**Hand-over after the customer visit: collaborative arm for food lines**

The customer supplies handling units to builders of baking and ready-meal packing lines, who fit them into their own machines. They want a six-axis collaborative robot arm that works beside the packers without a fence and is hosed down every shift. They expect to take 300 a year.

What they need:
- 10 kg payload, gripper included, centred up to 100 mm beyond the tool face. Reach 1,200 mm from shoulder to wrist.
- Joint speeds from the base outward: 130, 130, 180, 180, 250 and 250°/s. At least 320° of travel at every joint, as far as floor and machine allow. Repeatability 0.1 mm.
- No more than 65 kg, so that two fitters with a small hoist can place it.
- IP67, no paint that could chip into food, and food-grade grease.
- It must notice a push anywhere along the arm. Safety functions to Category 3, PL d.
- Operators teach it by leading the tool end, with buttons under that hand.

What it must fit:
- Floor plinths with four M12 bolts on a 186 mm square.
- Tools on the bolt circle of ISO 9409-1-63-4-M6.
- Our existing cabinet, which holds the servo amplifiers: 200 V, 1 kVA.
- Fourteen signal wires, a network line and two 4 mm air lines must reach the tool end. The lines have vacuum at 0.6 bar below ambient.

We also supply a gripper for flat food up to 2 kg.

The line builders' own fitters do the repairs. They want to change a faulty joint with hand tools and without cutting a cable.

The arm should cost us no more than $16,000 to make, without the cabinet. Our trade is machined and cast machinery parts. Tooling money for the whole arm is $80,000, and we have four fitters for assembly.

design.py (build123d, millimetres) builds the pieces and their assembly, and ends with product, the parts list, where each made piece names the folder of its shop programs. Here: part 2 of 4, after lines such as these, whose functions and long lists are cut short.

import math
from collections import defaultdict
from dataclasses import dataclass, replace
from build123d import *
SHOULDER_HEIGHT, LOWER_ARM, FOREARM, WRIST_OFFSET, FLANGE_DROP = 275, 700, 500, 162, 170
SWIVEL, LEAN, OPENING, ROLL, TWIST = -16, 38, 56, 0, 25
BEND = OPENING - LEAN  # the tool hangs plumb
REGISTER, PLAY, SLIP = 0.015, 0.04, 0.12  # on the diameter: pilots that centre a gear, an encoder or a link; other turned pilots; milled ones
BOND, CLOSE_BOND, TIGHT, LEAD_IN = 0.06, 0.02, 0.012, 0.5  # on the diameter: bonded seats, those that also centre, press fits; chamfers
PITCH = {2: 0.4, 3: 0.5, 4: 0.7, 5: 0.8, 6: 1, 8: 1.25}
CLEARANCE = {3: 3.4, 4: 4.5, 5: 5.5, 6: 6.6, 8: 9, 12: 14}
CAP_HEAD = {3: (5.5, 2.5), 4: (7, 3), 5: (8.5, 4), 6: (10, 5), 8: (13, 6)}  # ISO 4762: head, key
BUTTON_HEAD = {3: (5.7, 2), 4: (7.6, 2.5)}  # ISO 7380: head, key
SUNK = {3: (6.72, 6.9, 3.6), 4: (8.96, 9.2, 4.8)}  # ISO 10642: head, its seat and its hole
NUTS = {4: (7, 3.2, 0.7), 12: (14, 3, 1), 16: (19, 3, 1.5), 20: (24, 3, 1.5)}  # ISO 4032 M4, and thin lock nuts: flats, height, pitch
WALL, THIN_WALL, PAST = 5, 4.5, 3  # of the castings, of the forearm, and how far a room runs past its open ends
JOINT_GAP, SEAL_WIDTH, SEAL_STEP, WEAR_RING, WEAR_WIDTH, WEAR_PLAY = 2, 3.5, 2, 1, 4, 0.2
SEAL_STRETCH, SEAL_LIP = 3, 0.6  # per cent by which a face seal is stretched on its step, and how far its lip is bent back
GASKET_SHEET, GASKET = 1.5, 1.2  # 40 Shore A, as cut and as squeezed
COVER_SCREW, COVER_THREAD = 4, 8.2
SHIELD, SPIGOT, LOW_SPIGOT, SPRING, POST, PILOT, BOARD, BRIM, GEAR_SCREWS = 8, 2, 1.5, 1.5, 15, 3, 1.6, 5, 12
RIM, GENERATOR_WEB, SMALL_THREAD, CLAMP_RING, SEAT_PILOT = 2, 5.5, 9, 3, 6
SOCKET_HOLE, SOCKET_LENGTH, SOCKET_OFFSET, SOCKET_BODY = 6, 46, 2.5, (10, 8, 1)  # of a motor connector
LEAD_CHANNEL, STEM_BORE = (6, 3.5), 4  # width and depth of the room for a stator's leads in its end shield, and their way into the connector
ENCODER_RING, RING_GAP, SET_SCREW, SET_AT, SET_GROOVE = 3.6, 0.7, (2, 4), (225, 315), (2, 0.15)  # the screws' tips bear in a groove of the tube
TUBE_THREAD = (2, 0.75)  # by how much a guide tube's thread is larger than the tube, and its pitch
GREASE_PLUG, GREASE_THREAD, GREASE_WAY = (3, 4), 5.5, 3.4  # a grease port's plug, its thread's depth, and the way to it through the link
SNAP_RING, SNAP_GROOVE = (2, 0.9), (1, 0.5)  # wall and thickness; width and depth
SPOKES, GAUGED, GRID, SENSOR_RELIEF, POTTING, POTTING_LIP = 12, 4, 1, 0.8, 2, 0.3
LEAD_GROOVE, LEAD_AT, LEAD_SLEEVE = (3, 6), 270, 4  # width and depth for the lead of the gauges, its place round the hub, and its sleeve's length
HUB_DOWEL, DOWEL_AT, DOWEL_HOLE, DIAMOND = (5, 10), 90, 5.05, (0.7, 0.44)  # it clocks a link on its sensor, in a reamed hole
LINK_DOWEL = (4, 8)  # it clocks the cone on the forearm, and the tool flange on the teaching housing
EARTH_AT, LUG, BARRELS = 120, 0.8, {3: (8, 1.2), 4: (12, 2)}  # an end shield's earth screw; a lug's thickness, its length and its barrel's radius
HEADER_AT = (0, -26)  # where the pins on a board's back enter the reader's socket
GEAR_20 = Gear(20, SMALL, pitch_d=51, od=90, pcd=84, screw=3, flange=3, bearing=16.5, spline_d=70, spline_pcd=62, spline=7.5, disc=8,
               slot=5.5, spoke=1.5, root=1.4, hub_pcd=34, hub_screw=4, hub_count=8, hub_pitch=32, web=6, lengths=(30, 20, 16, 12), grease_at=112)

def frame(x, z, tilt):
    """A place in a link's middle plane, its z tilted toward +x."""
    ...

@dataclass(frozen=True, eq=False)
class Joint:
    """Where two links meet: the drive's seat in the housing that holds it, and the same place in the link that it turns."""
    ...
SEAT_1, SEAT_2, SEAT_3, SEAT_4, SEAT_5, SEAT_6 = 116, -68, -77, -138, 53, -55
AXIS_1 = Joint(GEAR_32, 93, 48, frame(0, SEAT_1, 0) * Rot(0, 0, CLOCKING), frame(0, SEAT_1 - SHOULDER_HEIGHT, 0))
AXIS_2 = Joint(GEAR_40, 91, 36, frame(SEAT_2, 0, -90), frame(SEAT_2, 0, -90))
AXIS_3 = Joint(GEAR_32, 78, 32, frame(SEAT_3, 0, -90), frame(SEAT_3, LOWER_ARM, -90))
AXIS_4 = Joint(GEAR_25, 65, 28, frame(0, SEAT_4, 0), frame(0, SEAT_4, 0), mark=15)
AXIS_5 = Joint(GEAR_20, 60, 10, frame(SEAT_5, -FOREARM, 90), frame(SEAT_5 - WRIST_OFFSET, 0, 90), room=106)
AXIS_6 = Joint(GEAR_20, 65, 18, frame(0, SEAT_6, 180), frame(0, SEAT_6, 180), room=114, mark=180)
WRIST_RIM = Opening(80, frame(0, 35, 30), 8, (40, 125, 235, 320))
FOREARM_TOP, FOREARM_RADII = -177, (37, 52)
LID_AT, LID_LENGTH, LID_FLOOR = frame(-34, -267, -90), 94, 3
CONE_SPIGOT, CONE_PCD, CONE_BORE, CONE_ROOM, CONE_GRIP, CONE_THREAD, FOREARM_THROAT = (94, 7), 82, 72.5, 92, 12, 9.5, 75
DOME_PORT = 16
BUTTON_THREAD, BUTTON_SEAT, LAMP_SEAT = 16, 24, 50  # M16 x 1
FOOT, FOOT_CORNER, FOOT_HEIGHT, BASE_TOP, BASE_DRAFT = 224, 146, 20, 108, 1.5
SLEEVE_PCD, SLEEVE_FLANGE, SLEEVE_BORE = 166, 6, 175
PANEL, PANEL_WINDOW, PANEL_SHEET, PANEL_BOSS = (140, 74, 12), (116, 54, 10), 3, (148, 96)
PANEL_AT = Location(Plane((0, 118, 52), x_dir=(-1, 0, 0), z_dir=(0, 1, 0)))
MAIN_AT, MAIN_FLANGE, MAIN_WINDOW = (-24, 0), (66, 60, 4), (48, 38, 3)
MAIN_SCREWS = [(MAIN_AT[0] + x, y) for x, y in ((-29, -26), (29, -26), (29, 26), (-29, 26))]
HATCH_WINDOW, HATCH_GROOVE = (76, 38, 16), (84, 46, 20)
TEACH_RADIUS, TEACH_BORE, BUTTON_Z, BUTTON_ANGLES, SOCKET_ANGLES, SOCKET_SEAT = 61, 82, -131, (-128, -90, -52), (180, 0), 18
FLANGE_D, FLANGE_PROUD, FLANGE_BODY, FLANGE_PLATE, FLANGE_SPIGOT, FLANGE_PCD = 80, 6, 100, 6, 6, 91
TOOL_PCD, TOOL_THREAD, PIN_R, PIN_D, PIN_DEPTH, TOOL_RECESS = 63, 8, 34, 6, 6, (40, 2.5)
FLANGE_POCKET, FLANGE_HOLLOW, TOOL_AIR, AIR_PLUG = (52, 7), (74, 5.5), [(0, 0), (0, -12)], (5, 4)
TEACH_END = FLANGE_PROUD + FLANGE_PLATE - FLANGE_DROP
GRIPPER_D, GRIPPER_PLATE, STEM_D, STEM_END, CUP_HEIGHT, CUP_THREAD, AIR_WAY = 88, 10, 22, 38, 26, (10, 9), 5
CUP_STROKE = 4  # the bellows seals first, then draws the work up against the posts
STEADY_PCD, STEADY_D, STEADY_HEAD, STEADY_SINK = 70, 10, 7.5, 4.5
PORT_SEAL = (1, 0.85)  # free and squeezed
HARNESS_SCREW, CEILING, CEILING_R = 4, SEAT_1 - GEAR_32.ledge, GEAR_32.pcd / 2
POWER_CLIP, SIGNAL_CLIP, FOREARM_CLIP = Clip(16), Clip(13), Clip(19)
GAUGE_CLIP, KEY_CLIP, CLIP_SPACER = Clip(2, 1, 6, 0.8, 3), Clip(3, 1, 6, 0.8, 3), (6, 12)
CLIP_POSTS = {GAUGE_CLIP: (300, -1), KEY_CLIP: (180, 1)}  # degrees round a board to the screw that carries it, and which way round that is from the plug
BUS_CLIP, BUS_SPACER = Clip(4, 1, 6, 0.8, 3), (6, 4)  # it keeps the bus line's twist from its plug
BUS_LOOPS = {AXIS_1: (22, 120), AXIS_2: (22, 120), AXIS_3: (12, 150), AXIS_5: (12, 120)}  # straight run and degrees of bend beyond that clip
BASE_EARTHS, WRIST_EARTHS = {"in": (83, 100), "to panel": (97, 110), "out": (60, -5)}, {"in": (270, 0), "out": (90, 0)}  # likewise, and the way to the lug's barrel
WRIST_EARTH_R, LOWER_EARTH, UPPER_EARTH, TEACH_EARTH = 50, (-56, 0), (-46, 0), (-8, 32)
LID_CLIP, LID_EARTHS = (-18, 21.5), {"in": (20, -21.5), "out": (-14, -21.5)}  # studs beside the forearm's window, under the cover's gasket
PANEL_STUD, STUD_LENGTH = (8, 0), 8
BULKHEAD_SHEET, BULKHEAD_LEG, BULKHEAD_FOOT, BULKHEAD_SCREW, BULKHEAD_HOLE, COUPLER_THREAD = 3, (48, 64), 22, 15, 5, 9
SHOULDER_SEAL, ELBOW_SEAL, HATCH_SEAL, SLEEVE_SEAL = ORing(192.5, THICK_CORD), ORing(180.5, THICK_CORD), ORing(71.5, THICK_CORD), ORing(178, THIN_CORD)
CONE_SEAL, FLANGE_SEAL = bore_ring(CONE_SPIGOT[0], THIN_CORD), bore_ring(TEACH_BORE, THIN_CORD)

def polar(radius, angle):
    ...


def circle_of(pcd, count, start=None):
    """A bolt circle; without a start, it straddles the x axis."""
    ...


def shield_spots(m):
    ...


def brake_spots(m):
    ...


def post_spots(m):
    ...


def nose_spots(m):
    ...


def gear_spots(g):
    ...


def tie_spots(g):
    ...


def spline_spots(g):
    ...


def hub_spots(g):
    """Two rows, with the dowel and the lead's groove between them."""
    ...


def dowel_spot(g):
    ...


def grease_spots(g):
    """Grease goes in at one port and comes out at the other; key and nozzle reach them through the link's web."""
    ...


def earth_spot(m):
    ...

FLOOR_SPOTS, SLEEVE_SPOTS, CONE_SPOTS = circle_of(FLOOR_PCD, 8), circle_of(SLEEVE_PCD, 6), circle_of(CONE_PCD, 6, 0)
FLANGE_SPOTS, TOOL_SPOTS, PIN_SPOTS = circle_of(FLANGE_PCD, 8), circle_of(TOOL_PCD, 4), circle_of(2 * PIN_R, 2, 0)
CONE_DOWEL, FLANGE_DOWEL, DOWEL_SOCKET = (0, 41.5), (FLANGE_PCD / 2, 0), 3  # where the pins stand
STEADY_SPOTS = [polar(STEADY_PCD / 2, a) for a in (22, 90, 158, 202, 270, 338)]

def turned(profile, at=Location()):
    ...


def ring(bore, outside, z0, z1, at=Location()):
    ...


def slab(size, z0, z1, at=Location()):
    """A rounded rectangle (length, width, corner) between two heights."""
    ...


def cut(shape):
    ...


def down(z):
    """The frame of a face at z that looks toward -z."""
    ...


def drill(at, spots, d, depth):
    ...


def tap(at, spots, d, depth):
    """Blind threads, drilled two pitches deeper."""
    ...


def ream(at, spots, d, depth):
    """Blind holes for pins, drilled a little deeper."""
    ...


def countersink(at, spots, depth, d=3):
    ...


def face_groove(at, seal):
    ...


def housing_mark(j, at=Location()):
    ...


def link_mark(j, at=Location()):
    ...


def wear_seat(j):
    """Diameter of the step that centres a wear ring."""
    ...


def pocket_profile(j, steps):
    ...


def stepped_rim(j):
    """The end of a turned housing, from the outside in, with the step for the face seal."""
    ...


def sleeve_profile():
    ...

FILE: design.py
def make_neck_sleeve():
    with BuildPart() as sleeve:
        add(turned(sleeve_profile()))
        face_groove(down(BASE_TOP - SEAT_1), SLEEVE_SEAL)
        housing_mark(AXIS_1)
        drill(down(BASE_TOP - SEAT_1), SLEEVE_SPOTS, CLEARANCE[COVER_SCREW], SLEEVE_FLANGE)
    return sleeve.part


CONE_END = FOREARM_TOP - SEAT_4 - CONE_SPIGOT[1]
CONE_GROOVE, FLANGE_GROOVE = CONE_END + 2.5, FLANGE_PROUD + FLANGE_PLATE + 2


def cone_profile():
    j, r, seam = AXIS_4, (CONE_SPIGOT[0] - REGISTER) / 2, FOREARM_TOP - SEAT_4 + 0.3
    return [(CONE_BORE / 2, CONE_END), (r, CONE_END, -LEAD_IN), (r, seam), (FOREARM_RADII[1], seam, -LEAD_IN), (FOREARM_RADII[1] + 1, seam + 11, 30),
            (j.radius, seam + 42, 40), *stepped_rim(j), (j.gear.od / 2, j.depth, -LEAD_IN), (j.gear.od / 2, 0), (CONE_ROOM / 2, 0),
            (CONE_ROOM / 2, CONE_END + CONE_GRIP), (CONE_BORE / 2, CONE_END + CONE_GRIP, -LEAD_IN)]


def o_groove(seal, z):
    cut(ring(seal.mean - seal.cord, seal.mean + 2 * seal.cord, z, z + seal.width))


def make_forearm_cone():
    g = AXIS_4.gear
    with BuildPart() as cone:
        add(turned(cone_profile()))
        o_groove(CONE_SEAL, CONE_GROOVE)
        tap(Location(), gear_spots(g), g.screw, g.thread)
        drill(down(CONE_END), CONE_SPOTS, CLEARANCE[COVER_SCREW], CONE_GRIP)
        ream(Pos(CONE_DOWEL) * down(CONE_END), [(0, 0)], LINK_DOWEL[0], DOWEL_SOCKET)
        housing_mark(AXIS_4)
    return cone.part


def teaching_profile():
    j, g, end = AXIS_6, AXIS_6.gear, SEAT_6 - TEACH_END
    return [(j.radius, j.mouth + WEAR_RING), (wear_seat(j) / 2, j.mouth + WEAR_RING), (wear_seat(j) / 2, j.mouth),
            *pocket_profile(j, [(j.room, g.out_z - PILOT), (g.hub, g.out_z)]), (TEACH_BORE / 2, g.out_z + g.web), (TEACH_BORE / 2, end, -LEAD_IN),
            (FLANGE_BODY / 2 + 2, end), (TEACH_RADIUS, end - 8, 8), (TEACH_RADIUS, j.mouth + 27, 30), (j.radius, j.mouth + 10, 20)]


def teaching_port(angle):
    """The spot face of a button or socket, in the teaching housing's coordinates."""
    return AXIS_6.in_link.inverse() * Rot(0, 0, angle) * frame(TEACH_RADIUS - 2, BUTTON_Z, 90)


TEACH_FACE = Pos(0, 0, SEAT_6 - TEACH_END) * Rot(0, 0, 180)  # its x is the tool flange's
TEACHING_PORTS = [(a, BUTTON_SEAT, BUTTON_THREAD) for a in BUTTON_ANGLES] + [(a, SOCKET_SEAT, 12) for a in SOCKET_ANGLES]
PORT_DEPTH, TEACH_ROOM = 11, (110, -12, -48.5)  # the undercut behind the flange's screws: diameter, and its ends from the end face


def make_teaching_housing():
    with BuildPart() as case:
        add(turned(teaching_profile()))
        cut(ring(0, *TEACH_ROOM, Pos(0, 0, SEAT_6 - TEACH_END)))
        drill(down(GEAR_20.out_z), hub_spots(GEAR_20), CLEARANCE[GEAR_20.hub_screw], GEAR_20.web)
        drill(Pos(0, 0, GEAR_20.out_z + GEAR_20.web), [dowel_spot(GEAR_20)], DOWEL_HOLE, GEAR_20.web)
        drill(Pos(0, 0, GEAR_20.out_z + GEAR_20.web), grease_spots(GEAR_20), GREASE_WAY, GEAR_20.web)
        drill(Pos(0, 0, GEAR_20.out_z + GEAR_20.web), [TEACH_EARTH], HARNESS_SCREW, GEAR_20.web + PILOT)
        link_mark(AXIS_6)
        tap(TEACH_FACE, FLANGE_SPOTS, COVER_SCREW, COVER_THREAD)
        ream(TEACH_FACE, [FLANGE_DOWEL], LINK_DOWEL[0], PIN_DEPTH)
        for angle, seat, thread in TEACHING_PORTS:
            drill(teaching_port(angle) * Pos(0, 0, 4), [(0, 0)], seat, 4)
            drill(teaching_port(angle), [(0, 0)], thread, PORT_DEPTH)
    return case.part


FLANGE_TOP = FLANGE_PROUD + FLANGE_PLATE + FLANGE_SPIGOT


def flange_profile():
    r, seat = (TEACH_BORE - REGISTER) / 2, FLANGE_PROUD + FLANGE_PLATE
    ledge, floor = FLANGE_TOP - FLANGE_HOLLOW[1], FLANGE_TOP - FLANGE_POCKET[1]
    return [(0, TOOL_RECESS[1]), (TOOL_RECESS[0] / 2, TOOL_RECESS[1]), (TOOL_RECESS[0] / 2, 0, -0.3), (FLANGE_D / 2, 0, -LEAD_IN),
            (FLANGE_D / 2, FLANGE_PROUD), (FLANGE_BODY / 2, FLANGE_PROUD, -LEAD_IN), (FLANGE_BODY / 2, seat), (r, seat), (r, FLANGE_TOP, -LEAD_IN),
            (FLANGE_HOLLOW[0] / 2, FLANGE_TOP), (FLANGE_HOLLOW[0] / 2, ledge), (FLANGE_POCKET[0] / 2, ledge), (FLANGE_POCKET[0] / 2, floor), (0, floor)]


def make_tool_flange():
    with BuildPart() as flange:
        add(turned(flange_profile()))
        o_groove(FLANGE_SEAL, FLANGE_GROOVE)
        tap(down(0), TOOL_SPOTS, 6, TOOL_THREAD)
        ream(down(0), PIN_SPOTS, PIN_D, PIN_DEPTH)
        ream(Pos(0, 0, FLANGE_PROUD + FLANGE_PLATE), [FLANGE_DOWEL], LINK_DOWEL[0], DOWEL_SOCKET)
        drill(down(FLANGE_PROUD), FLANGE_SPOTS, CLEARANCE[COVER_SCREW], FLANGE_PLATE)
        drill(Pos(0, 0, FLANGE_TOP), TOOL_AIR, 5, FLANGE_TOP)
    return flange.part


def gripper_profile():
    r = (TOOL_RECESS[0] - SLIP) / 2
    top = TOOL_RECESS[1] - PORT_SEAL[1]
    return [(0, top), (r, top, -0.3), (r, 0), (GRIPPER_D / 2, 0, -LEAD_IN), (GRIPPER_D / 2, -GRIPPER_PLATE, -1), (STEM_D / 2, -GRIPPER_PLATE, 3),
            (STEM_D / 2, -STEM_END, -1), (0, -STEM_END)]


def make_gripper_body():
    with BuildPart() as body:
        add(turned(gripper_profile()))
        drill(Pos(0, 0, 3), [(0, 0)], AIR_WAY, STEM_END)
        drill(down(-STEM_END), [(0, 0)], CUP_THREAD[0], CUP_THREAD[1])
        drill(down(-STEM_END), [(0, 0)], CUP_THREAD[0] - 1, CUP_THREAD[1] + 2)
        drill(Location(), TOOL_SPOTS, CLEARANCE[6], GRIPPER_PLATE)
        ream(Location(), PIN_SPOTS[:1], PIN_D, PIN_DEPTH)  # blind, so that the pin is captive above the food
        drill(Location(), STEADY_SPOTS, CLEARANCE[4], GRIPPER_PLATE)
        drill(Location(), STEADY_SPOTS, STEADY_HEAD, STEADY_SINK)
    return body.part


def steady_profile():
    tip = GRIPPER_PLATE - STEM_END - CUP_HEIGHT + CUP_STROKE
    return [(0, 0), (STEADY_D / 2, 0, -0.3), (STEADY_D / 2, -28), (STEADY_D / 2 - 1, -30), (STEADY_D / 2 - 1, tip, 1.5), (0, tip)]


def make_steady_post():
    with BuildPart() as post:
        add(turned(steady_profile()))
        tap(Location(), [(0, 0)], 4, TOOL_THREAD)
    return post.part


# ---------------------------------------------------------------- made pieces of a drive, in the drive's frame
def carrier_profile(g):
    """Its register centres the flexspline's brim, and through that the output bearing, on the rotor."""
    m, r, register = g.motor, (g.od - SLIP) / 2, (g.brim_bore - REGISTER) / 2
    lip, shoulder, seat = m.seal_z + m.seal[2], m.spring_z + SPRING, m.front[1] / 2
    return [(m.od / 2, m.cup_z, -0.3), (m.cup / 2, m.cup_z, -0.3), (m.cup / 2, 0), (r, 0, -LEAD_IN), (r, g.flange), (register, g.flange),
            (register, g.flange + LOW_SPIGOT, -0.3), (m.nose_d / 2, g.flange + LOW_SPIGOT),
            (m.nose_d / 2, lip + 2, -LEAD_IN), (m.seal[0] / 2 + 1.5, lip + 2), (m.seal[0] / 2 + 1.5, lip), (m.seal[1] / 2, lip),
            (m.seal[1] / 2, shoulder, -0.3), (seat, shoulder), (seat, m.floor, -LEAD_IN), (m.od / 2 - RIM / 2, m.floor),
            (m.od / 2 - RIM / 2, m.stack_z), (m.od / 2, m.stack_z)]


def make_stator_carrier(g):
    with BuildPart() as carrier:
        add(turned(carrier_profile(g)))
        drill(down(0), gear_spots(g), CLEARANCE[g.screw], g.flange)
        countersink(down(0), tie_spots(g), g.flange)
        tap(down(g.motor.cup_z), shield_spots(g.motor), 3, SMALL_THREAD)
    return carrier.part


def shaft_profile(g):
    m = g.motor
    front, rear, brake = (m.front[0] - CLOSE_BOND) / 2, (m.rear[0] + TIGHT) / 2, m.brake[0] / 2 + TIGHT
    rotor, seat, pilot = (m.bore - BOND) / 2, (m.ring_seat - REGISTER) / 2, (m.front[0] - 0.5 - REGISTER) / 2
    stop, behind, land = m.fast_z + ENCODER_RING, m.rear_z + m.rear[2], m.seal_z + m.seal[2] + 2.5
    shoulder, collar = m.rear[0] / 2 + 1, min(m.front[0] / 2 + 2, m.gap_d / 2 - 0.3)
    neck, tip = (g.nose_ring.mean - g.nose_ring.cord) / 2, g.nose_z + g.nose_ring.width
    return [(m.shaft_bore / 2, m.fast_z), (seat, m.fast_z, -0.3), (seat, stop), (brake, stop), (brake, m.brake_z - 1),
            (rear, m.brake_z - 0.5), (rear, behind), (shoulder, behind), (shoulder, behind + 3), (rotor, behind + 4),
            (rotor, m.stack_z), (collar, m.stack_z), (collar, m.front_z), (front, m.front_z), (front, land), (pilot, land + 1),
            (pilot, g.nose_z, -0.3), (neck, g.nose_z), (neck, tip), (m.shaft_bore / 2, tip)]


NOSE_THREAD, FLAT_PLAY = 6, 0.2


def make_rotor_shaft(g):
    with BuildPart() as shaft:
        add(turned(shaft_profile(g)))
        tap(Pos(0, 0, g.nose_z), nose_spots(g.motor), 3, NOSE_THREAD)
        cut(ring(g.motor.rear[0] - 2 * SNAP_GROOVE[1], g.motor.rear[1], -SNAP_GROOVE[0], 0, Pos(0, 0, g.motor.rear_z)))
        with Locations((0, 0, g.motor.brake_z - 1)):  # two flats back up the press fit of the brake's hub
            with GridLocations(g.motor.flats + 10, 0, 2, 1):
                Box(10, 30, 30, align=(Align.CENTER, Align.CENTER, Align.MAX), mode=Mode.SUBTRACT)
    return shaft.part


def shield_profile(m):
    """The bearing that locates the rotor lies between its lip and the brake's spigot."""
    top, r, lip, seat = m.cup_z + SPIGOT, (m.od - REGISTER) / 2, m.rear_z + m.rear[2], m.rear[1] / 2
    return [(seat, m.brake_z, -0.3), (m.cup / 2, m.brake_z, -0.3), (m.cup / 2, m.cup_z), (r, m.cup_z), (r, top, -0.3),
            (seat - 1.8, top), (seat - 1.8, lip), (seat, lip)]


def make_end_shield(m):
    top = Pos(0, 0, m.cup_z + SPIGOT)
    with BuildPart() as shield:
        add(turned(shield_profile(m)))
        drill(top, shield_spots(m), CLEARANCE[3], SHIELD + SPIGOT)
        drill(top, [*brake_spots(m), earth_spot(m)], 3, SHIELD + SPIGOT)
        drill(top, [(0, m.socket_r)], SOCKET_HOLE, SHIELD + SPIGOT)
        cut(ring(2 * m.channel_r - LEAD_CHANNEL[0], 2 * m.channel_r + LEAD_CHANNEL[0], -LEAD_CHANNEL[1], 0, top))
    return shield.part


def sensor_profile(g):
    """The guide tube is screwed in from the gear's side, through an O-ring into a pilot, and against a shoulder."""
    m, r, outside, rim = g.motor, (g.hub - REGISTER) / 2, g.spline_d / 2 + 2.5, g.slot_r + g.slot / 2 + POTTING_LIP
    thread, seat = (m.tube + TUBE_THREAD[0]) / 2, m.tube / 2
    return [(m.tube_bore / 2, g.out_z, -LEAD_IN), (r, g.out_z, -LEAD_IN), (r, g.disc_z), (outside, g.disc_z, -LEAD_IN), (outside, g.sensor_z - SPIGOT),
            (g.spline_d / 2, g.sensor_z - SPIGOT, -0.3), (g.spline_d / 2, g.sensor_z), (rim, g.sensor_z), (rim, g.spoke_z), (thread, g.spoke_z),
            (thread, g.relief_z + g.tube_ring.width), (seat, g.relief_z + g.tube_ring.width), (seat, g.tube_z), (m.tube_bore / 2, g.tube_z)]


def sensor_windows(g):
    with BuildSketch(mode=Mode.PRIVATE) as windows:
        Circle(g.slot_r + g.slot / 2)
        Circle(g.slot_r - g.slot / 2, mode=Mode.SUBTRACT)
        with PolarLocations(g.slot_r, SPOKES):
            Rectangle(g.slot + 2, g.spoke, mode=Mode.SUBTRACT)
        fillet(windows.vertices(), g.root)
    return windows.sketch


def make_torque_sensor(g):
    """Thin, deep spokes join rim and hub: torque bends them, and they are stiff against tilt. Hardened to 34 HRC, they stay elastic in an emergency stop."""
    with BuildPart() as sensor:
        add(turned(sensor_profile(g)))
        cut(ring(0, g.motor.tube + 2 * g.tube_ring.depth, g.relief_z, g.relief_z + g.tube_ring.width))
        extrude(Pos(0, 0, g.sensor_z) * sensor_windows(g), amount=g.disc, mode=Mode.SUBTRACT)
        with Locations(Pos(0, 0, g.out_z) * Rot(0, 0, LEAD_AT)):
            Box(g.hub, *LEAD_GROOVE, align=(Align.MIN, Align.CENTER, Align.MAX), mode=Mode.SUBTRACT)
        drill(Pos(0, 0, g.disc_z), spline_spots(g), CLEARANCE[g.screw], g.disc)
        tap(Pos(0, 0, g.out_z), hub_spots(g), g.hub_screw, g.hub_thread)
        ream(Pos(0, 0, g.out_z), [dowel_spot(g)], HUB_DOWEL[0], PIN_DEPTH)
        drill(Pos(0, 0, g.out_z), grease_spots(g), GREASE_PLUG[0], GREASE_THREAD)
        drill(Pos(0, 0, g.out_z), grease_spots(g), GREASE_PLUG[0] - PITCH[GREASE_PLUG[0]], g.out_z - g.spoke_z)
    return sensor.part


def make_clamp_ring(g):
    """It spreads the load of the hub screws over the link's aluminium."""
    with BuildPart() as clamp:
        add(ring(g.way + 0.6, g.hub, 0, CLAMP_RING))
        drill(down(0), hub_spots(g), CLEARANCE[g.hub_screw], CLAMP_RING)
        drill(Pos(0, 0, CLAMP_RING), grease_spots(g), GREASE_WAY, CLAMP_RING)
    return clamp.part


def tube_profile(g):
    """Its outside is smooth from the tapered tail, which opens the seal's lip, to the thread: it goes in and comes out with the sensor."""
    m = g.motor
    r, thread = (m.tube - REGISTER) / 2, (m.tube + TUBE_THREAD[0]) / 2
    return [(r - 0.4, m.tail_z), (r, m.tail_z + 1), (r, g.spoke_z), (thread, g.spoke_z, -0.3), (thread, g.relief_z, -0.3), (r, g.relief_z), (r, g.tube_z, -0.4)]


def make_guide_tube(g):
    m = g.motor
    with BuildPart() as tube:
        add(turned([(m.tube_bore / 2, m.tail_z), *tube_profile(g), (m.tube_bore / 2, g.tube_z)]))
        cut(ring(m.tube - 2 * SET_GROOVE[1], m.tube + 1, -SET_GROOVE[0] / 2, SET_GROOVE[0] / 2, Pos(0, 0, m.slow_z + ENCODER_RING / 2)))
    return tube.part


def mouth_profile(m):
    r, flange, end, relief = m.tube_bore / 2 - 0.2, m.mouth_d / 2 + 3.5, m.board_z - BOARD - 3, m.tail[1] / 2 - 1
    return [(r, m.tail_z - 0.4), (r, end, m.mouth_d / 2 - r - 0.7), (m.mouth_d / 2, end, -0.3), (m.mouth_d / 2, m.board_z), (flange, m.board_z),
            (flange, m.tail_z), (relief, m.tail_z), (relief, m.tail_z - 0.4)]


def make_cable_mouth(m):
    """It stands still between reader and board, and leads the harness into the turning guide tube."""
    with BuildPart() as mouth:
        add(turned(mouth_profile(m)))
    return mouth.part


BRAKE_NOTCH, BOARD_NOTCH, NOTCH_CORNER, BOARD_HOLE = 16, 11, 1.5, 3.2


def make_sensor_board(m):
    """Two channels that share nothing but the supply; all parts look away from the motor, except the encoders' header."""
    with BuildPart() as board:
        with BuildSketch():
            Circle(m.board_d / 2)
            Circle(m.board_hole / 2, mode=Mode.SUBTRACT)
            with Locations((0, -m.notch_r - 10)):
                RectangleRounded(BOARD_NOTCH, 20, NOTCH_CORNER, mode=Mode.SUBTRACT)
            with Locations(post_spots(m)):
                Circle(BOARD_HOLE / 2, mode=Mode.SUBTRACT)
        extrude(amount=BOARD)
    return board.part


# ---------------------------------------------------------------- bought pieces of a drive
def brim_faces(g):
    return down(g.flange), Pos(0, 0, g.flange + BRIM)


def spline_faces(g):
    return down(g.spline_z), Pos(0, 0, g.sensor_z)


def make_flexspline(g):
    """The gear set is drawn round and at its pitch circle, without teeth"""
    r, top, bore, outside, z = g.pitch_d / 2 - 0.1, g.sensor_z - 0.5, g.brim_bore / 2, (g.od - SLIP) / 2, g.flange + 3
    with BuildPart() as hat:
        add(turned([(bore, g.flange), (outside, g.flange), (outside, g.flange + BRIM), (bore, g.flange + BRIM),
                    (bore, z), (r, z, 1), (r, top), (r - 0.7, top), (r - 0.7, z - 0.7, 1.7), (bore, z - 0.7)]))
        drill(down(g.flange), gear_spots(g), CLEARANCE[g.screw], BRIM)
        drill(down(g.flange), tie_spots(g), CLEARANCE[3], BRIM)
        for face in brim_faces(g):
            face_groove(face, g.brim_ring)
    return hat.part


def make_circular_spline(g):
    r = (g.spline_d - PLAY) / 2
    with BuildPart() as spline:
        add(turned([(g.pitch_d / 2, g.spline_z - 2), (g.pitch_d / 2 + 2, g.spline_z - 2, -0.3), (g.pitch_d / 2 + 2, g.spline_z), (r, g.spline_z),
                    (r, g.sensor_z, -LEAD_IN), (g.pitch_d / 2, g.sensor_z)]))
        drill(down(g.spline_z), spline_spots(g), CLEARANCE[g.screw], g.spline)
        for face in spline_faces(g):
            face_groove(face, g.spline_ring)
    return spline.part


def make_wave_generator(g):
    m, r, top = g.motor, g.pitch_d / 2 - 0.9, g.sensor_z - 1
    pilot, web = (m.front[0] - 0.5) / 2, g.nose_z + GENERATOR_WEB
    with BuildPart() as plug:
        add(turned([(m.tube_seal[1] / 2, g.nose_z, -0.2), (pilot, g.nose_z), (pilot, g.nose_z - 10, -0.3), (pilot + 3, g.nose_z - 10), (pilot + 3, g.spline_z),
                    (r, g.spline_z, -0.3), (r, top, -0.3), (pilot + 0.5, top), (pilot + 0.5, web), (m.tube_seal[1] / 2, web)]))
        for z in (g.spline_z, top - 1.5):  # the gap between the races of its thin bearing
            cut(ring(0.82 * g.pitch_d, 0.91 * g.pitch_d, z, z + 1.5))
        drill(down(g.nose_z), nose_spots(m), CLEARANCE[3], GENERATOR_WEB)
    return plug.part


def raceway(g, play):
    """The vee in which the crossed rollers run, from below; they are drawn as one ring on the inner race"""
    r, z, half = g.spline_d / 2 + play, g.ring_z - g.bearing / 2, g.bearing / 5
    return [(r, z - half), (r + half, z), (r, z + half)]


def make_output_bearing_outer(g):
    r, low, register = g.spline_d / 2 + 0.1, g.ring_z - g.bearing, (g.brim_bore - REGISTER) / 2
    with BuildPart() as race:
        add(turned([(r, low - LOW_SPIGOT), *raceway(g, 0.1), (r, g.ring_z), ((g.od - SLIP) / 2, g.ring_z), ((g.od - SLIP) / 2, low, -LEAD_IN),
                    (register, low), (register, low - LOW_SPIGOT, -0.3)]))
        drill(down(low), gear_spots(g), CLEARANCE[g.screw], g.bearing)
        drill(down(low), tie_spots(g), 3, g.lengths[3] + 1.5 - low)
    return race.part


def make_output_bearing_inner(g):
    low = g.ring_z - g.bearing + 0.5
    with BuildPart() as race:
        add(turned([(g.pitch_d / 2 + 2, low), (g.spline_d / 2, low), *raceway(g, 0), (g.spline_d / 2, g.spline_z), (g.pitch_d / 2 + 2, g.spline_z)]))
        drill(Pos(0, 0, g.spline_z), spline_spots(g), g.screw, 2 * g.screw + 1)
    return race.part


def make_stator(m):
    with BuildPart() as stack:
        add(turned([(m.gap_d / 2, m.stack_z), ((m.od - BOND) / 2, m.stack_z, -0.4), ((m.od - BOND) / 2, m.stack_z - m.stack), (m.gap_d / 2, m.stack_z - m.stack)]))
        with Locations((0, 0, m.stack_z - m.stack / 2)):
            with PolarLocations(m.gap_d / 2, 18):
                Box(2.4, 1.2, m.stack, mode=Mode.SUBTRACT)  # slot mouths
        for z, way in ((m.stack_z, 1), (m.stack_z - m.stack, -1)):  # end windings
            inner, outer, tip = m.gap_d / 2 + 1.3, m.od / 2 - RIM, z + way * m.winding
            add(turned([(inner, z), (outer, z), (outer, tip, 1.5), (inner, tip, 1.5)]))
    return stack.part


def make_rotor(m):
    with BuildPart() as rotor:
        add(turned([(m.bore / 2, m.stack_z, -LEAD_IN), (m.gap_d / 2 - 0.6, m.stack_z), (m.gap_d / 2 - 0.6, m.stack_z - m.stack), (m.bore / 2, m.stack_z - m.stack)]))
    return rotor.part


def make_bearing_ring(size, outer):
    """One ring of a thin ball bearing; the row of balls is drawn as a bead on the inner one"""
    bore, outside, width = size
    pitch, section = (bore + outside) / 4, (outside - bore) / 2
    seat, land = (outside / 2, pitch + 0.15 * section) if outer else (bore / 2, pitch - 0.15 * section)
    with BuildPart() as race:
        add(turned([(seat, 0, -0.4), (land, 0), (land, width), (seat, width, -0.4)]))
        bead = [(pitch + x, width / 2 + y) for x, y in circle_of(section / 2 + 0.1 * outer, 8)]
        add(turned(bead), mode=Mode.SUBTRACT if outer else Mode.ADD)
    return race.part


def make_lip_seal(size):
    r, outside, width = size[0] / 2, size[1] / 2, size[2]
    with BuildPart() as seal:
        add(turned([(r + 0.8, 0), (outside, 0), (outside, width, -0.4), (outside - 1, width), (outside - 1, 1), (r + 1.4, 1), (r + 0.6, width - 0.5),
                    (r, width - 0.5), (r, width - 1)]))
    return seal.part


def make_wave_spring(m):
    """It presses on the front bearing, which floats. Free, it stands 3 high; its waves are drawn as a plain ring of its working height"""
    outside = m.front[1] - 0.6
    with BuildPart() as spring:
        add(ring(outside - 3.6, outside, 0, SPRING))
    return spring.part


def make_retaining_ring(m):
    bore = m.rear[0] - 2 * SNAP_GROOVE[1]
    with BuildPart() as clip:
        add(ring(bore, bore + 2 * SNAP_RING[0], -SNAP_RING[1], 0))
        with Locations((bore / 2, 0, 0)):
            Box(8, 3, 4, mode=Mode.SUBTRACT)  # its gap
    return clip.part


def notch(m, width):
    """Room for the motor connector."""
    cut(slab((width, 30, NOTCH_CORNER), m.board_z, m.brake_z, Pos(0, m.notch_r + 15)))

def make_brake_body(m):
    """Friction plate, armature, springs and coil in one case, with a spigot that centres it in the bearing's seat."""
    bore, outside, length = m.brake
    with BuildPart() as body:
        add(ring(bore + 7, outside - REGISTER, m.reader_z, m.brake_z))
        add(turned([(m.rear[1] / 2 - 1.8, m.brake_z), ((m.rear[1] - REGISTER) / 2, m.brake_z), ((m.rear[1] - REGISTER) / 2, m.rear_z, -0.3), (m.rear[1] / 2 - 1.8, m.rear_z)]))
        cut(ring(0, m.brake_pcd - 5, m.brake_z - 5.8, m.brake_z - 2.2))
        cut(ring(outside - 1, outside + 1, m.brake_z - 8.5, m.brake_z - 8))
        notch(m, BRAKE_NOTCH)
        drill(down(m.reader_z), brake_spots(m), CLEARANCE[3], length)
        drill(down(m.reader_z), brake_spots(m), 6, length - 10)
        drill(down(m.reader_z), post_spots(m), 3, SMALL_THREAD + 0.5)
    return body.part


def make_brake_disc(m):
    with BuildPart() as disc:
        add(turned([(m.brake[0] / 2, m.brake_z - 1, -0.3), (m.brake[0] / 2 + 3, m.brake_z - 1), (m.brake[0] / 2 + 3, m.reader_z + 1), (m.brake[0] / 2, m.reader_z + 1)]))
        add(ring(m.brake[0] + 2, m.brake_pcd - 6, m.brake_z - 5.5, m.brake_z - 2.5))
        with BuildSketch(Plane.XY.offset(m.reader_z + 1)):
            Circle(m.brake[0] / 2 + 1)
            Rectangle(m.flats + FLAT_PLAY, m.brake[1], mode=Mode.SUBTRACT)
        extrude(amount=m.brake[2] - 2.5)
    return disc.part


def set_screw_tips(d, z):
    """Where the two set screws of an encoder ring at z bear on a diameter."""
    return [Rot(0, 0, angle) * frame(d / 2, z + ENCODER_RING / 2, 90) for angle in SET_AT]


def make_encoder_ring(bore, outside, z):
    with BuildPart() as track:
        add(turned([(bore / 2, z), (outside / 2, z), (outside / 2, z + ENCODER_RING), (bore / 2, z + ENCODER_RING, -0.2)]))
        for mouth in set_screw_tips(outside, z):
            drill(mouth, [(0, 0)], SET_SCREW[0], (outside - bore) / 2 + 1)
    return track.part


def fast_ring(m):
    return m.ring_seat, m.tube + 22, m.fast_z


def slow_ring(m):
    return m.tube, m.tube + 14, m.slow_z


def make_encoder_reader(m):
    """A cup, centred on the brake, with a read head for each ring and the seat of the guide tube's bearing."""
    r, seat, floor, back = m.brake[1] / 2, m.tail[1] / 2, m.slow_z - RING_GAP, m.tail_z + m.tail[2] - 0.5
    with BuildPart() as reader:
        add(turned([(r, m.reader_z), (r, m.reader_z + SPIGOT, -0.3), (r + 1.5, m.reader_z + SPIGOT), (r + 1.5, back), (seat + 2, back), (seat + 2, m.tail_z),
                    (seat, m.tail_z, -0.3), (seat, m.tail_z + m.tail[2]), (seat - 1, m.tail_z + m.tail[2]), (seat - 1, floor), (r - 1.5, floor), (r - 1.5, m.reader_z)]))
        add([ring(0, 5.8, m.board_z, m.reader_z, Pos(spot)) for spot in post_spots(m)])
        add(slab((5, 10, 1), back, m.fast_z - RING_GAP, Pos(slow_ring(m)[1] / 2 + RING_GAP + 2.5, 0)))  # head of the motor's ring
        notch(m, BOARD_NOTCH)
        add(slab((8, 6.4, 0.3), m.board_z + 1.6, back, Pos(HEADER_AT)))  # socket for 2 x 5 pins at 1.27
        cut(slab((5.8, 4.6, 0.1), m.board_z, floor - 0.5, Pos(HEADER_AT)))
        drill(down(m.board_z), post_spots(m), BOARD_HOLE, POST)
    return reader.part


def make_motor_connector():
    """Socket and plug, mated: three phases, earth and the brake pair. Its hollow, split stem snaps into the end shield's channel and takes the stator's leads;
    the plug and its latch stand out behind the board, and the hood lets the line out at its end or to either side."""
    r, bore, through = SOCKET_HOLE / 2 - 0.05, STEM_BORE / 2, SHIELD + SPIGOT - LEAD_CHANNEL[1]
    with BuildPart() as socket:
        add(turned([(bore, through + 1.5), (r - 0.3, through + 1.5), (r + 0.4, through + 0.1), (bore, through + 0.1)]))
        add(slab((8, 3, 0.3), through, through + 2), mode=Mode.INTERSECT)  # two barbs
        add(ring(STEM_BORE, 2 * r, 0, through + 0.1))
        cut(slab((1.2, 8, 0.3), 0.5, through + 2))
        add(slab(SOCKET_BODY, -SOCKET_LENGTH, 0, Pos(0, SOCKET_OFFSET)))
        add(slab((3, 3, 0.5), 1 - SOCKET_LENGTH, 11 - SOCKET_LENGTH, Pos(0, SOCKET_OFFSET + SOCKET_BODY[1] / 2)))  # latch
    return socket.part


def spoke_roots(g):
    """How far out a spoke's flat flanks begin and end."""
    return [math.sqrt((g.slot_r + side * (g.slot / 2 - g.root)) ** 2 - (g.spoke / 2 + g.root) ** 2) for side in (-1, 1)]


def make_strain_gauges(g):
    """A foil ring whose tongues fold down both flanks of four spokes at both roots, where torque bends them most. Each tongue has a grid at half depth,
    where tilt bends them least; two opposite spokes make one channel's bridge. The lead leaves by a moulded sleeve that is bonded into the hub's groove."""
    foil, top, reach, (inner, outer) = 0.2, g.disc_z + 0.3, (g.disc_z - g.spoke_z) / 2 + 1.5, spoke_roots(g)
    with BuildPart() as gauges:
        with BuildSketch(Plane.XY.offset(top)):
            Circle(g.slot_r + 0.7)
            Circle(g.slot_r - 0.7, mode=Mode.SUBTRACT)
            with PolarLocations((inner + outer) / 2, GAUGED):
                Rectangle(outer - inner, g.spoke + 2 * foil)
        extrude(amount=g.disc_z - top)
        for middle in (inner + GRID / 2, outer - GRID / 2):
            with BuildSketch(Plane.XY.offset(top)):
                with PolarLocations(middle, GAUGED):
                    Rectangle(GRID, g.spoke + 2 * foil)
                    Rectangle(GRID, g.spoke, mode=Mode.SUBTRACT)
            extrude(amount=-reach)
        groove, width = Rot(0, 0, LEAD_AT), LEAD_GROOVE[0] - 0.1
        add(slab((2, 4, 0.3), g.disc_z, g.out_z - PILOT - 0.5, groove * Pos(g.slot_r + 1, 0)))  # solder tab
        add(slab((g.slot, width, 0.3), g.out_z - LEAD_GROOVE[1], g.out_z - PILOT - 0.5, groove * Pos(g.hub / 2 + 1, 0)))
        add(slab((LEAD_SLEEVE - 1, width, 0.3), g.out_z - LEAD_GROOVE[1], g.out_z - 0.1, groove * Pos((g.hub - LEAD_SLEEVE - 1) / 2, 0)))
    return gauges.part


def make_sensor_potting(g):
    """It shuts the windows against the gear's grease, and is too soft to carry load."""
    with BuildPart() as potting:
        extrude(Pos(0, 0, g.spoke_z) * sensor_windows(g), amount=POTTING)
        add(ring(2 * (g.slot_r - POTTING_LIP) - g.slot, 2 * (g.slot_r + POTTING_LIP) + g.slot, g.spoke_z - 0.5, g.spoke_z))
    return potting.part


def make_harness_bush(number):
    """A split rubber insert that grips each line where it leaves the guide tube, and holds it off the sensor's edge."""
    g = DRIVES[number - 1].joint.gear
    seat = round(0.51 * g.way, 1)
    with BuildPart() as bush:
        add(turned([(0, -g.web), (seat, -g.web, -1), (seat, 0), (0, 0)]))
        for line, (x, y) in BUNDLES[number].items():
            drill(Location(), [(-x if DRIVES[number - 1].reversed else x, y)], LINES[line][0] - 0.3, g.web)
    return bush.part


def make_coupler(c):
    r, thread = c.d / 2, c.thread / 2
    with BuildPart() as coupler:
        add(turned([(0, -c.socket), (r, -c.socket, -2), (r, 0), (thread, 0), (thread, COUPLER_THREAD), (r, COUPLER_THREAD), (r, c.plug, -2), (0, c.plug)]))
        with BuildSketch():
            RegularPolygon(NUTS[c.thread][0] / 2, 6, major_radius=False)
        extrude(amount=-3)
    return coupler.part


def make_p_clip(c):
    """Band and cushion are drawn as one, screwed shut"""
    end = CAP_HEAD[c.screw][0] / 2 + c.tabs
    with BuildPart() as clip:
        add(slab((c.reach + end, c.width, 1), 0, c.tabs, Pos((c.reach - end) / 2, 0)))
        add(ring(c.d, c.d + 2 * c.wall, -c.width / 2 - 0.5, c.width / 2 + 0.5, c.loop))
        drill(down(0), [(0, 0)], CLEARANCE[c.screw], c.tabs)
    return clip.part


def make_clip_spacer(d, length):
    with BuildPart() as spacer:
        add(ring(BOARD_HOLE, d, 0, length))
    return spacer.part


def make_face_seal(j):
    """Its body is drawn as it sits, stretched on its step, and its lip as it stands free"""
    r, z, lip = j.radius - SEAL_WIDTH, -SEAL_STEP, JOINT_GAP + SEAL_LIP
    with BuildPart() as seal:
        add(turned([(r, z, -0.4), (j.radius - 0.3, z), (j.radius - 0.3, z + 2), (r + 1.6, z + 2.3), (j.radius - 1, lip - 0.6), (j.radius - 1, lip),
                    (j.radius - 1.7, lip), (r, z + 2.4)]))
    return seal.part


# ---------------------------------------------------------------- other bought pieces
def socket_screw(profile, key, depth):
    with BuildPart() as screw:
        add(turned(profile))
        with BuildSketch(Plane.XY.offset(profile[-1][1])):
            RegularPolygon(key / 2, 6, major_radius=False)
        extrude(amount=-depth, mode=Mode.SUBTRACT)
    return screw.part


def make_cap_screw(d, length):
    head, key = CAP_HEAD[d]
    return socket_screw([(0, -length), (d / 2, -length), (d / 2, 0), (head / 2, 0), (head / 2, d, -d / 10), (0, d)], key, 0.55 * d)


def make_button_screw(d, length):
    (head, key), top = BUTTON_HEAD[d], 0.55 * d
    return socket_screw([(0, -length), (d / 2, -length), (d / 2, 0), (head / 2, 0), (head / 2, top / 6), (0.75 * d, 0.35 * d), (0.4 * d, top), (0, top)], key, d / 3)


def make_countersunk_screw(d, length):
    r, head = d / 2, SUNK[d][0] / 2
    return socket_screw([(0, -length), (r, -length), (r, r - head), (head, 0), (0, 0)], BUTTON_HEAD[d][1], 1.3)


def make_sunk_plug(d, length):
    return socket_screw([(0, -length), (d / 2, -length, -0.6), (d / 2, 0), (0, 0)], d / 2, 2)


def make_sealing_washer():
    with BuildPart() as washer:
        add(ring(3.1, 7.5, 0, 1))
    return washer.part


def make_dowel(d, length):
    with BuildPart() as pin:
        add(turned([(0, 0), (d / 2, 0, -LEAD_IN), (d / 2, length, -LEAD_IN), (0, length)]))
    return pin.part


def make_diamond_pin(d, length, under=0):
    """Its head, so much under size, bears only along the bolt circle, and leaves the centring to the pilot."""
    x, y = (d * share for share in DIAMOND)
    with BuildPart() as pin:
        add(make_dowel(d + TIGHT, length))
        with BuildSketch(Plane.XY.offset(PIN_DEPTH - LEAD_IN)):
            Circle(x + 1)
            Polygon((x, 0), (0, y), (-x, 0), (0, -y), align=None, mode=Mode.SUBTRACT)
        extrude(amount=length, mode=Mode.SUBTRACT)
        if under:
            cut(ring(d - under, d + 1, PIN_DEPTH - LEAD_IN, length))
    return pin.part


def make_earth_lug(d):
    length, barrel = BARRELS[d]
    with BuildPart() as lug:
        add(ring(d + 0.2, CAP_HEAD[d][0], 0, LUG))
        with Locations((d / 2 + 0.5, 0, 0)):
            Box(length / 2, barrel, LUG, align=(Align.MIN, Align.CENTER, Align.MIN))
        add(ring(0, 2 * barrel - 0.2, length / 2, length, frame(0, barrel, 90)))
    return lug.part


def make_nut(d):
    with BuildPart() as nut:
        with BuildSketch():
            RegularPolygon(NUTS[d][0] / 2, 6, major_radius=False)
            Circle(d / 2, mode=Mode.SUBTRACT)
        extrude(amount=NUTS[d][1])
    return nut.part


def make_earth_stud():
    r = HARNESS_SCREW / 2
    with BuildPart() as stud:
        add(turned([(0, 0), (r + 0.75, 0), (r + 0.75, LUG), (r, LUG), (r, STUD_LENGTH, -LEAD_IN), (0, STUD_LENGTH)]))
    return stud.part


def make_set_screw(d, length):
    return socket_screw([(0, -length), (d / 2, -length, -d / 4), (d / 2, 0), (0, 0)], 0.45 * d, 0.75 * d)


def make_o_ring(seal):
    """Its cord is drawn eight-sided"""
    with BuildPart() as cord:
        with BuildSketch(Plane.XZ):
            with Locations((seal.mean / 2, 0)):
                RegularPolygon(seal.cord / 2, 8, major_radius=False, rotation=22.5)
        revolve(axis=Axis.Z)
    return cord.part


def make_hatch_o_ring():
    with BuildPart() as cord:
        with BuildSketch(mode=Mode.PRIVATE) as groove:
            RectangleRounded(*HATCH_GROOVE)
        path = groove.wire()
        with BuildSketch(Plane(path @ 0, z_dir=path % 0)):
            Circle(HATCH_SEAL.cord / 2)
        sweep(path=path)
    return cord.part


def make_gripper_gasket():
    with BuildPart() as gasket:
        add(ring(AIR_WAY, 13, 0, PORT_SEAL[0]))
    return gasket.part


def make_main_connector():
    with BuildPart() as socket:
        add(slab(MAIN_FLANGE, 0, 3))
        add(slab((62, 46, 7), 3, 8))  # the mating hood seals on this step
        add(slab((58, 43, 5), 3, 28.5))
        add(slab((MAIN_WINDOW[0] - 1, MAIN_WINDOW[1] - 1, 3), -SOCKET_BACK - GASKET, 0))
        cut(slab((47, 36, 2), 20, 30))
        cut([slab((52, width, 1), 20, 30, Pos(0, y)) for y, width in ((-12, 4), (0, 11), (12, 4))])  # keyways
        drill(Pos(0, 0, 20), [(x, y) for x in range(-18, 19, 6) for y in (-12.5, -7.5, -2.5, 2.5, 7.5, 12.5)], 2.5, 4)
        with Locations((-9, 24, 16), (-9, -24, 16)):
            Box(11, 6, 8)  # latch lugs
        drill(Pos(-MAIN_AT[0], 0, 3), MAIN_SCREWS, CLEARANCE[3], 3)
    return socket.part


SOCKET_BACK, BUTTON_BACK, FITTING_HEIGHT, BULKHEAD_BACK = 12, 16, 12, 16


def make_round_socket(thread, proud=12, pins=8, hexagon=False):
    r = thread / 2
    with BuildPart() as socket:
        add(turned([(0, -SOCKET_BACK), (r, -SOCKET_BACK), (r, 0), (r + 2.5, 0), (r + 2.5, 3, -LEAD_IN), (r, 3), (r, proud, -LEAD_IN), (r - 1.5, proud), (r - 1.5, 5), (0, 5)]))
        if hexagon:
            with BuildSketch():
                Circle(r + 4)
                RegularPolygon(NUTS[thread][0] / 2, 6, major_radius=False, mode=Mode.SUBTRACT)
            extrude(amount=3, mode=Mode.SUBTRACT)
        middle = pins // 3 if pins > 8 else 0
        drill(Pos(0, 0, 5), circle_of(thread - 6, pins - middle) + circle_of(r - 4, middle, 0), 1, 3)
    return socket.part


def make_push_button():
    r = BUTTON_THREAD / 2
    with BuildPart() as button:
        add(turned([(0, -BUTTON_BACK), (r - 2, -BUTTON_BACK), (r - 2, -10), (r, -10), (r, 0), (11, 0), (11, 2.5, -1), (8, 2.5), (8, 1), (7, 1), (7, 3, -LEAD_IN), (0, 3)]))
    return button.part


def make_status_lamp():
    r = BUTTON_THREAD / 2
    with BuildPart() as lamp:
        add(turned([(0, -BUTTON_BACK), (r - 2, -BUTTON_BACK), (r - 2, -10), (r, -10), (r, 0), (14, 0), (14, 13, 11), (0, 13)]))
    return lamp.part


def make_air_bulkhead():
    with BuildPart() as union:
        with BuildSketch():
            RegularPolygon(5, 6, major_radius=False)
        extrude(amount=3)
        add(ring(0, 8, -BULKHEAD_BACK, 0))
        drill(Pos(0, 0, 3), [(0, 0)], 5, 6)
        drill(Pos(0, 0, 3), [(0, 0)], 2.5, BULKHEAD_BACK + 3)
    return union.part


def make_air_fitting():
    with BuildPart() as fitting:
        with BuildSketch():
            RegularPolygon(4, 6, major_radius=False)
        extrude(amount=5)
        add(ring(0, 8, 5, FITTING_HEIGHT))
        add(ring(0, 5, -4, 0))
        drill(down(-4), [(0, 0)], 2.5, FITTING_HEIGHT + 4)
    return fitting.part


def make_port_plug():
    with BuildPart() as plug:
        add(turned([(0, -4), (2.5, -4), (2.5, 0), (4, 0), (4, 3, -LEAD_IN), (0, 3)]))
        with Locations((0, 0, 3)):
            Box(8, 1, 2, mode=Mode.SUBTRACT)
    return plug.part


def make_dome_plug():
    r = DOME_PORT / 2 + 0.5
    with BuildPart() as plug:
        add(turned([(0, 2), (r + 3, 2, 2), (r + 3, -1.1), (r, -0.8), (r, -1.5), (r + 0.6, -1.6), (r - 0.6, -5), (r - 2, -5), (r - 2, 0), (0, 0)]))
    return plug.part


def make_suction_cup():
    r = CUP_THREAD[0] / 2
    with BuildPart() as cup:
        add(turned([(2, 7), (r, 7), (r, 0), (9, 0), (9, -5), (22, -10, 1), (14, -15), (25, 1 - CUP_HEIGHT), (25, -CUP_HEIGHT), (23, -CUP_HEIGHT), (11, -15), (17, -10), (2, -5)]))
    return cup.part


# ---------------------------------------------------------------- where everything goes
FRAMES = {"base": Location(), "shoulder": Pos(0, 0, SHOULDER_HEIGHT) * Rot(0, 0, SWIVEL)}
FRAMES["lower arm"] = FRAMES["shoulder"] * Rot(LEAN, 0, 0)
FRAMES["elbow"] = FRAMES["lower arm"] * Pos(0, 0, LOWER_ARM) * Rot(-OPENING, 0, 0)
FRAMES["forearm"] = FRAMES["elbow"] * Rot(0, 0, ROLL)
FRAMES["wrist"] = FRAMES["forearm"] * Pos(WRIST_OFFSET, 0, -FOREARM) * Rot(BEND, 0, 0)
FRAMES["flange"] = FRAMES["wrist"] * Rot(0, 0, TWIST)
TOOL_FACE = FRAMES["flange"] * Pos(0, 0, -FLANGE_DROP)
PANEL_FACE = PANEL_AT * Pos(0, 0, GASKET + PANEL_SHEET)
DOME_SEAT = FRAMES["wrist"] * WRIST_RIM.at * Pos(0, 0, GASKET)
EFFICIENCY = 0.7  # of a warm strain wave gear


@dataclass(frozen=True)
class Drive:
    name: str
    joint: Joint
    housing: str
    link: str
    ratio: int
    rated: float  # of the gear, N m
    peak: float
    speed: float
    travel: tuple
    posed: float
    sense: int  # 1 if the axis counts along the drive's z
    brake: float = 0  # N m, where it is weaker than the motor's usual one

    at = property(lambda d: FRAMES[d.housing] * d.joint.in_housing)
    out = property(lambda d: FRAMES[d.link] * d.joint.in_link)
    motor = property(lambda d: d.joint.gear.motor)
    rotor = property(lambda d: d.name + " rotor")
    reversed = property(lambda d: list(FRAMES).index(d.housing) > list(FRAMES).index(d.link))


DRIVES = [Drive("swivel", AXIS_1, "base", "shoulder", 160, 178, 484, 130, (-180, 180), SWIVEL, 1, brake=2),
          Drive("shoulder", AXIS_2, "shoulder", "lower arm", 160, 382, 841, 130, (-180, 180), LEAN, -1),
          Drive("elbow", AXIS_3, "elbow", "lower arm", 100, 178, 433, 180, (-5, 355), OPENING, 1),
          Drive("forearm roll", AXIS_4, "forearm", "elbow", 100, 87, 107, 180, (-180, 180), ROLL, 1),
          Drive("wrist bend", AXIS_5, "forearm", "wrist", 100, 52, 107, 250, (-180, 180), BEND, 1),
          Drive("flange twist", AXIS_6, "wrist", "flange", 100, 52, 107, 250, (-180, 180), TWIST, -1)]

PIECES, PLACES, BODIES, JOINS, GEARING = {}, defaultdict(list), defaultdict(list), [], {}
SATIN, BRIGHT = "#9d9a93 satin nickel", "chrome"


def where(place, x=0, y=0, z=0):
    return [round(v, 3) for v in (place * Pos(x, y, z)).position]


def toward(place, x=0, y=0, z=1):
    return [round(v, 6) for v in (place * Pos(x, y, z)).position - place.position]


def made(name, material, finish):
    PIECES[name] = {"folder": name.lower().replace(" ", "_"), "material": material, "finish": finish}
    return name


def bought(name, what, material=None, finish=None, grams=None, threads=()):
    entry = {"bought": what, "material": material, "finish": finish, "grams": grams, "threads": list(threads)}
    PIECES[name] = {key: value for key, value in entry.items() if value}
    return name


def threads(spots, d, z0, z1, male=False, pitch=None):
    return [{"male": male, "d": d, "pitch": pitch or PITCH[d], "from": [x, y, z0], "to": [x, y, z1]} for x, y in spots]


def fit(piece, body, place):
    """Adds a copy to a body and gives its name."""
    PLACES[piece].append(place)
    BODIES[body].append(copy := f"{piece}-{len(PLACES[piece])}")
    return copy


def put(names, place, side, travel):
    """A step of the assembly: these copies come along the z of place, from that side."""
    return {"put": [names] if isinstance(names, str) else names, "from": toward(place, z=side), "travel": travel}


def led_in(step, place, *moves):
    """A step whose way in is not straight: its moves in the frame of place, from the seat outward."""
    return {"put": step["put"], "path": [toward(place, *move) for move in moves]}


def unit(name, steps, place, side, travel):
    return [{"group": name, "steps": steps}, put("@" + name, place, side, travel)]


SCREW_STANDARDS = {"Cap": "ISO4762", "Stainless": "ISO4762", "Button": "ISO7380", "Countersunk": "ISO10642"}


def screws(d, length, body, face, spots, kind="Cap", sunk=0):
    """Screws whose heads bear on face. Those on the outside are stainless."""
    name, what = f"{kind} screw M{d}x{length}, thread lock", f"{SCREW_STANDARDS[kind]} M{d}x{length}"
    if kind in ("Stainless", "Button"):
        bought(name, what, "stainless steel 316", "stainless steel")
    else:
        bought(name, what, f"alloy steel, class {12.9 if kind == 'Cap' else 10.9}", "blackened steel")
    return put([fit(name, body, face * Pos(x, y)) for x, y in spots], face, 1, length + sunk + 2)


def countersunk_screws(d, length, body, face, spots):
    return screws(d, length, body, face * Pos(0, 0, (SUNK[d][0] - SUNK[d][1]) / 2), spots, "Countersunk")


def shield_earth(d):
    return d.at * Pos(*earth_spot(d.motor), d.motor.brake_z) * Rot(0, 0, 17) * down(0)


def on_web(d, spot=(0, 0), turn=0):
    return d.out * Pos(*spot, d.joint.gear.out_z + d.joint.gear.web) * Rot(0, 0, turn)


def under_ceiling(angle, turn):
    return Pos(*polar(CEILING_R, angle)) * Rot(0, 0, turn) * down(CEILING)


def beside_window(spot, turn):
    return FRAMES["forearm"] * LID_AT * Pos(spot) * Rot(0, 0, turn) * down(-THIN_WALL)


def on_wrist_ledge(angle, turn):
    return DRIVES[5].at * Pos(*polar(WRIST_EARTH_R, angle)) * Rot(0, 0, turn) * down(-GEAR_20.ledge)


STUD_AT = PANEL_AT * Pos(PANEL_STUD) * Rot(0, 0, 90) * down(GASKET)
FOREARM_CLIP_AT = beside_window(LID_CLIP, -90)
EARTHS = {("base", "panel"): STUD_AT * Pos(0, 0, LUG), **{("base", way): under_ceiling(*place) for way, place in BASE_EARTHS.items()},
          ("lower arm", "in"): on_web(DRIVES[1], LOWER_EARTH, -90), ("lower arm", "out"): on_web(DRIVES[2], UPPER_EARTH, 180),
          **{("forearm", way): beside_window(spot, 150) for way, spot in LID_EARTHS.items()},
          **{("wrist", way): on_wrist_ledge(*place) for way, place in WRIST_EARTHS.items()}, ("flange", "in"): on_web(DRIVES[5], TEACH_EARTH)}


def earth_lug(d, body, place):
    return put(fit(bought(f"Earth lug M{d}", f"toothed earth ring terminal M{d}, crimp", "tinned brass", "nickel"), body, place), place, 1, 10)


def earth_screw(d, body, place):
    return [earth_lug(d, body, place), screws(d, 2 * d, body, place * Pos(0, 0, LUG), [(0, 0)], "Stainless")]


def earth_screws(body):
    return [step for (link, way), place in EARTHS.items() if link == body and way != "panel" for step in earth_screw(HARNESS_SCREW, body, place)]


def nut(body, place):
    return put(fit(bought("Nut M4, thread lock", "ISO4032 M4", "stainless steel 316", "stainless steel"), body, place), place, 1, 10)


def p_clip(c, body, place):
    name = bought(f"P-clip {c.d}", f"cushioned P-clip {c.d} mm, band {c.width} wide, M{c.screw}", "stainless steel 304", "blackened steel", round(c.d * c.width / 25, 1))
    return put(fit(name, body, place), place, 1, 10)


def forearm_studs():
    """Countersunk screws from the cover's side carry the harness's clip and two earth lugs."""
    lugs = [EARTHS["forearm", way] for way in LID_EARTHS]
    inside = [p_clip(FOREARM_CLIP, "forearm", FOREARM_CLIP_AT), nut("forearm", FOREARM_CLIP_AT * Pos(0, 0, FOREARM_CLIP.tabs)),
              *(step for place in lugs for step in (earth_lug(HARNESS_SCREW, "forearm", place), nut("forearm", place * Pos(0, 0, LUG))))]
    window = FRAMES["forearm"] * LID_AT
    return [countersunk_screws(HARNESS_SCREW, 12, "forearm", window, [LID_CLIP, *LID_EARTHS.values()]), *(led_in(step, window, (0, 0, -20), (150, 0, 0)) for step in inside)]


def clip_spacer(name, size, body, place):
    return put(fit(bought(name, "plain spacer for M3, {} x {}".format(*size), "aluminium 6061-T6", "aluminium", round(size[1] / 18, 1)), body, place), place, 1, 10)


def bus_clip(d):
    """It stands over the clip of the gauges' lead, with its loop outward."""
    m, height = d.motor, CLIP_SPACER[1] + GAUGE_CLIP.tabs + BUS_SPACER[1]
    return d.at * Rot(0, 0, CLIP_POSTS[GAUGE_CLIP][0]) * Pos(m.post_pcd / 2, 0) * down(m.board_z - BOARD - height)


def board_screws(d):
    """One carries, on spacers, the clips of the gauges' lead and of a bus line that twists; on the last board, another carries that of the buttons' wires."""
    m, steps, plain = d.motor, [], post_spots(d.motor)
    for c in (GAUGE_CLIP, KEY_CLIP) if d is DRIVES[-1] else (GAUGE_CLIP,):
        angle, side = CLIP_POSTS[c]
        foot = d.at * Rot(0, 0, angle) * Pos(m.post_pcd / 2, 0) * Rot(0, 0, 30 * side) * down(m.board_z - BOARD)
        steps += [clip_spacer("Clip spacer", CLIP_SPACER, d.housing, foot), p_clip(c, d.housing, foot * Pos(0, 0, CLIP_SPACER[1]))]
        top, length = foot * Pos(0, 0, CLIP_SPACER[1] + c.tabs), 35
        if c is GAUGE_CLIP and d.joint in BUS_LOOPS:
            steps += [clip_spacer("Bus clip spacer", BUS_SPACER, d.housing, top), p_clip(BUS_CLIP, d.housing, bus_clip(d))]
            top, length = bus_clip(d) * Pos(0, 0, BUS_CLIP.tabs), 40
        steps.append(screws(3, length, d.housing, top, [(0, 0)]))
        plain = [spot for spot in plain if math.dist(spot, polar(m.post_pcd / 2, -angle)) > 1]
    return [screws(3, 25, d.housing, d.at * down(m.board_z - BOARD), plain), *steps]


def encoder_ring(name, what, grams, size, bears_on, body, place):
    """It slides on from behind, and two set screws hold it."""
    bore, outside, z = size
    holes = [{"male": False, "d": SET_SCREW[0], "pitch": PITCH[SET_SCREW[0]], "from": where(a), "to": where(b)} for a, b in zip(set_screw_tips(outside, z), set_screw_tips(bore, z))]
    screw = bought("Set screw M{}x{}, thread lock".format(*SET_SCREW), "ISO4026 M{}x{}".format(*SET_SCREW), "stainless steel 316", "stainless steel")
    return [put(fit(bought(name, what, "stainless steel 430", "blackened steel", grams, holes), body, place), place, -1, 20),
            *(put(fit(screw, body, place * tip * Pos(0, 0, SET_SCREW[1])), place * tip, 1, 12) for tip in set_screw_tips(bears_on, z))]


def ball_bearing(kind, size, d, z, turns_with):
    """Bearings, gear sets, brakes and encoders are each bought as one; they are listed by the parts that turn against each other"""
    label, what = f"{kind} bearing {size[0]}", "thin section ball bearing {} x {} x {}, radial, sealed".format(*size)
    grams = round((size[1] ** 2 - size[0] ** 2) * size[2] / 460)
    return [fit(bought(f"{label} {side} ring", what, "bearing steel", "ground steel", grams), body, d.at * Pos(0, 0, z))
            for side, body in (("outer", d.housing), ("inner", turns_with))]


def lip_seal(size, body, place):
    return fit(bought(f"Grease seal {size[0]}", "rotary shaft seal {} x {} x {}, type G, FKM".format(*size), "rubber FKM", "brown rubber", 3), body, place)


GEAR_GRAMS = {40: (390, 740, 700, 1700, 1350), 32: (280, 420, 330, 1025, 725), 25: (160, 170, 165, 465, 350), 20: (105, 105, 85, 290, 220)}
BEARING_KN = {40: 81.6, 32: 65.4, 25: 35.8, 20: 22}
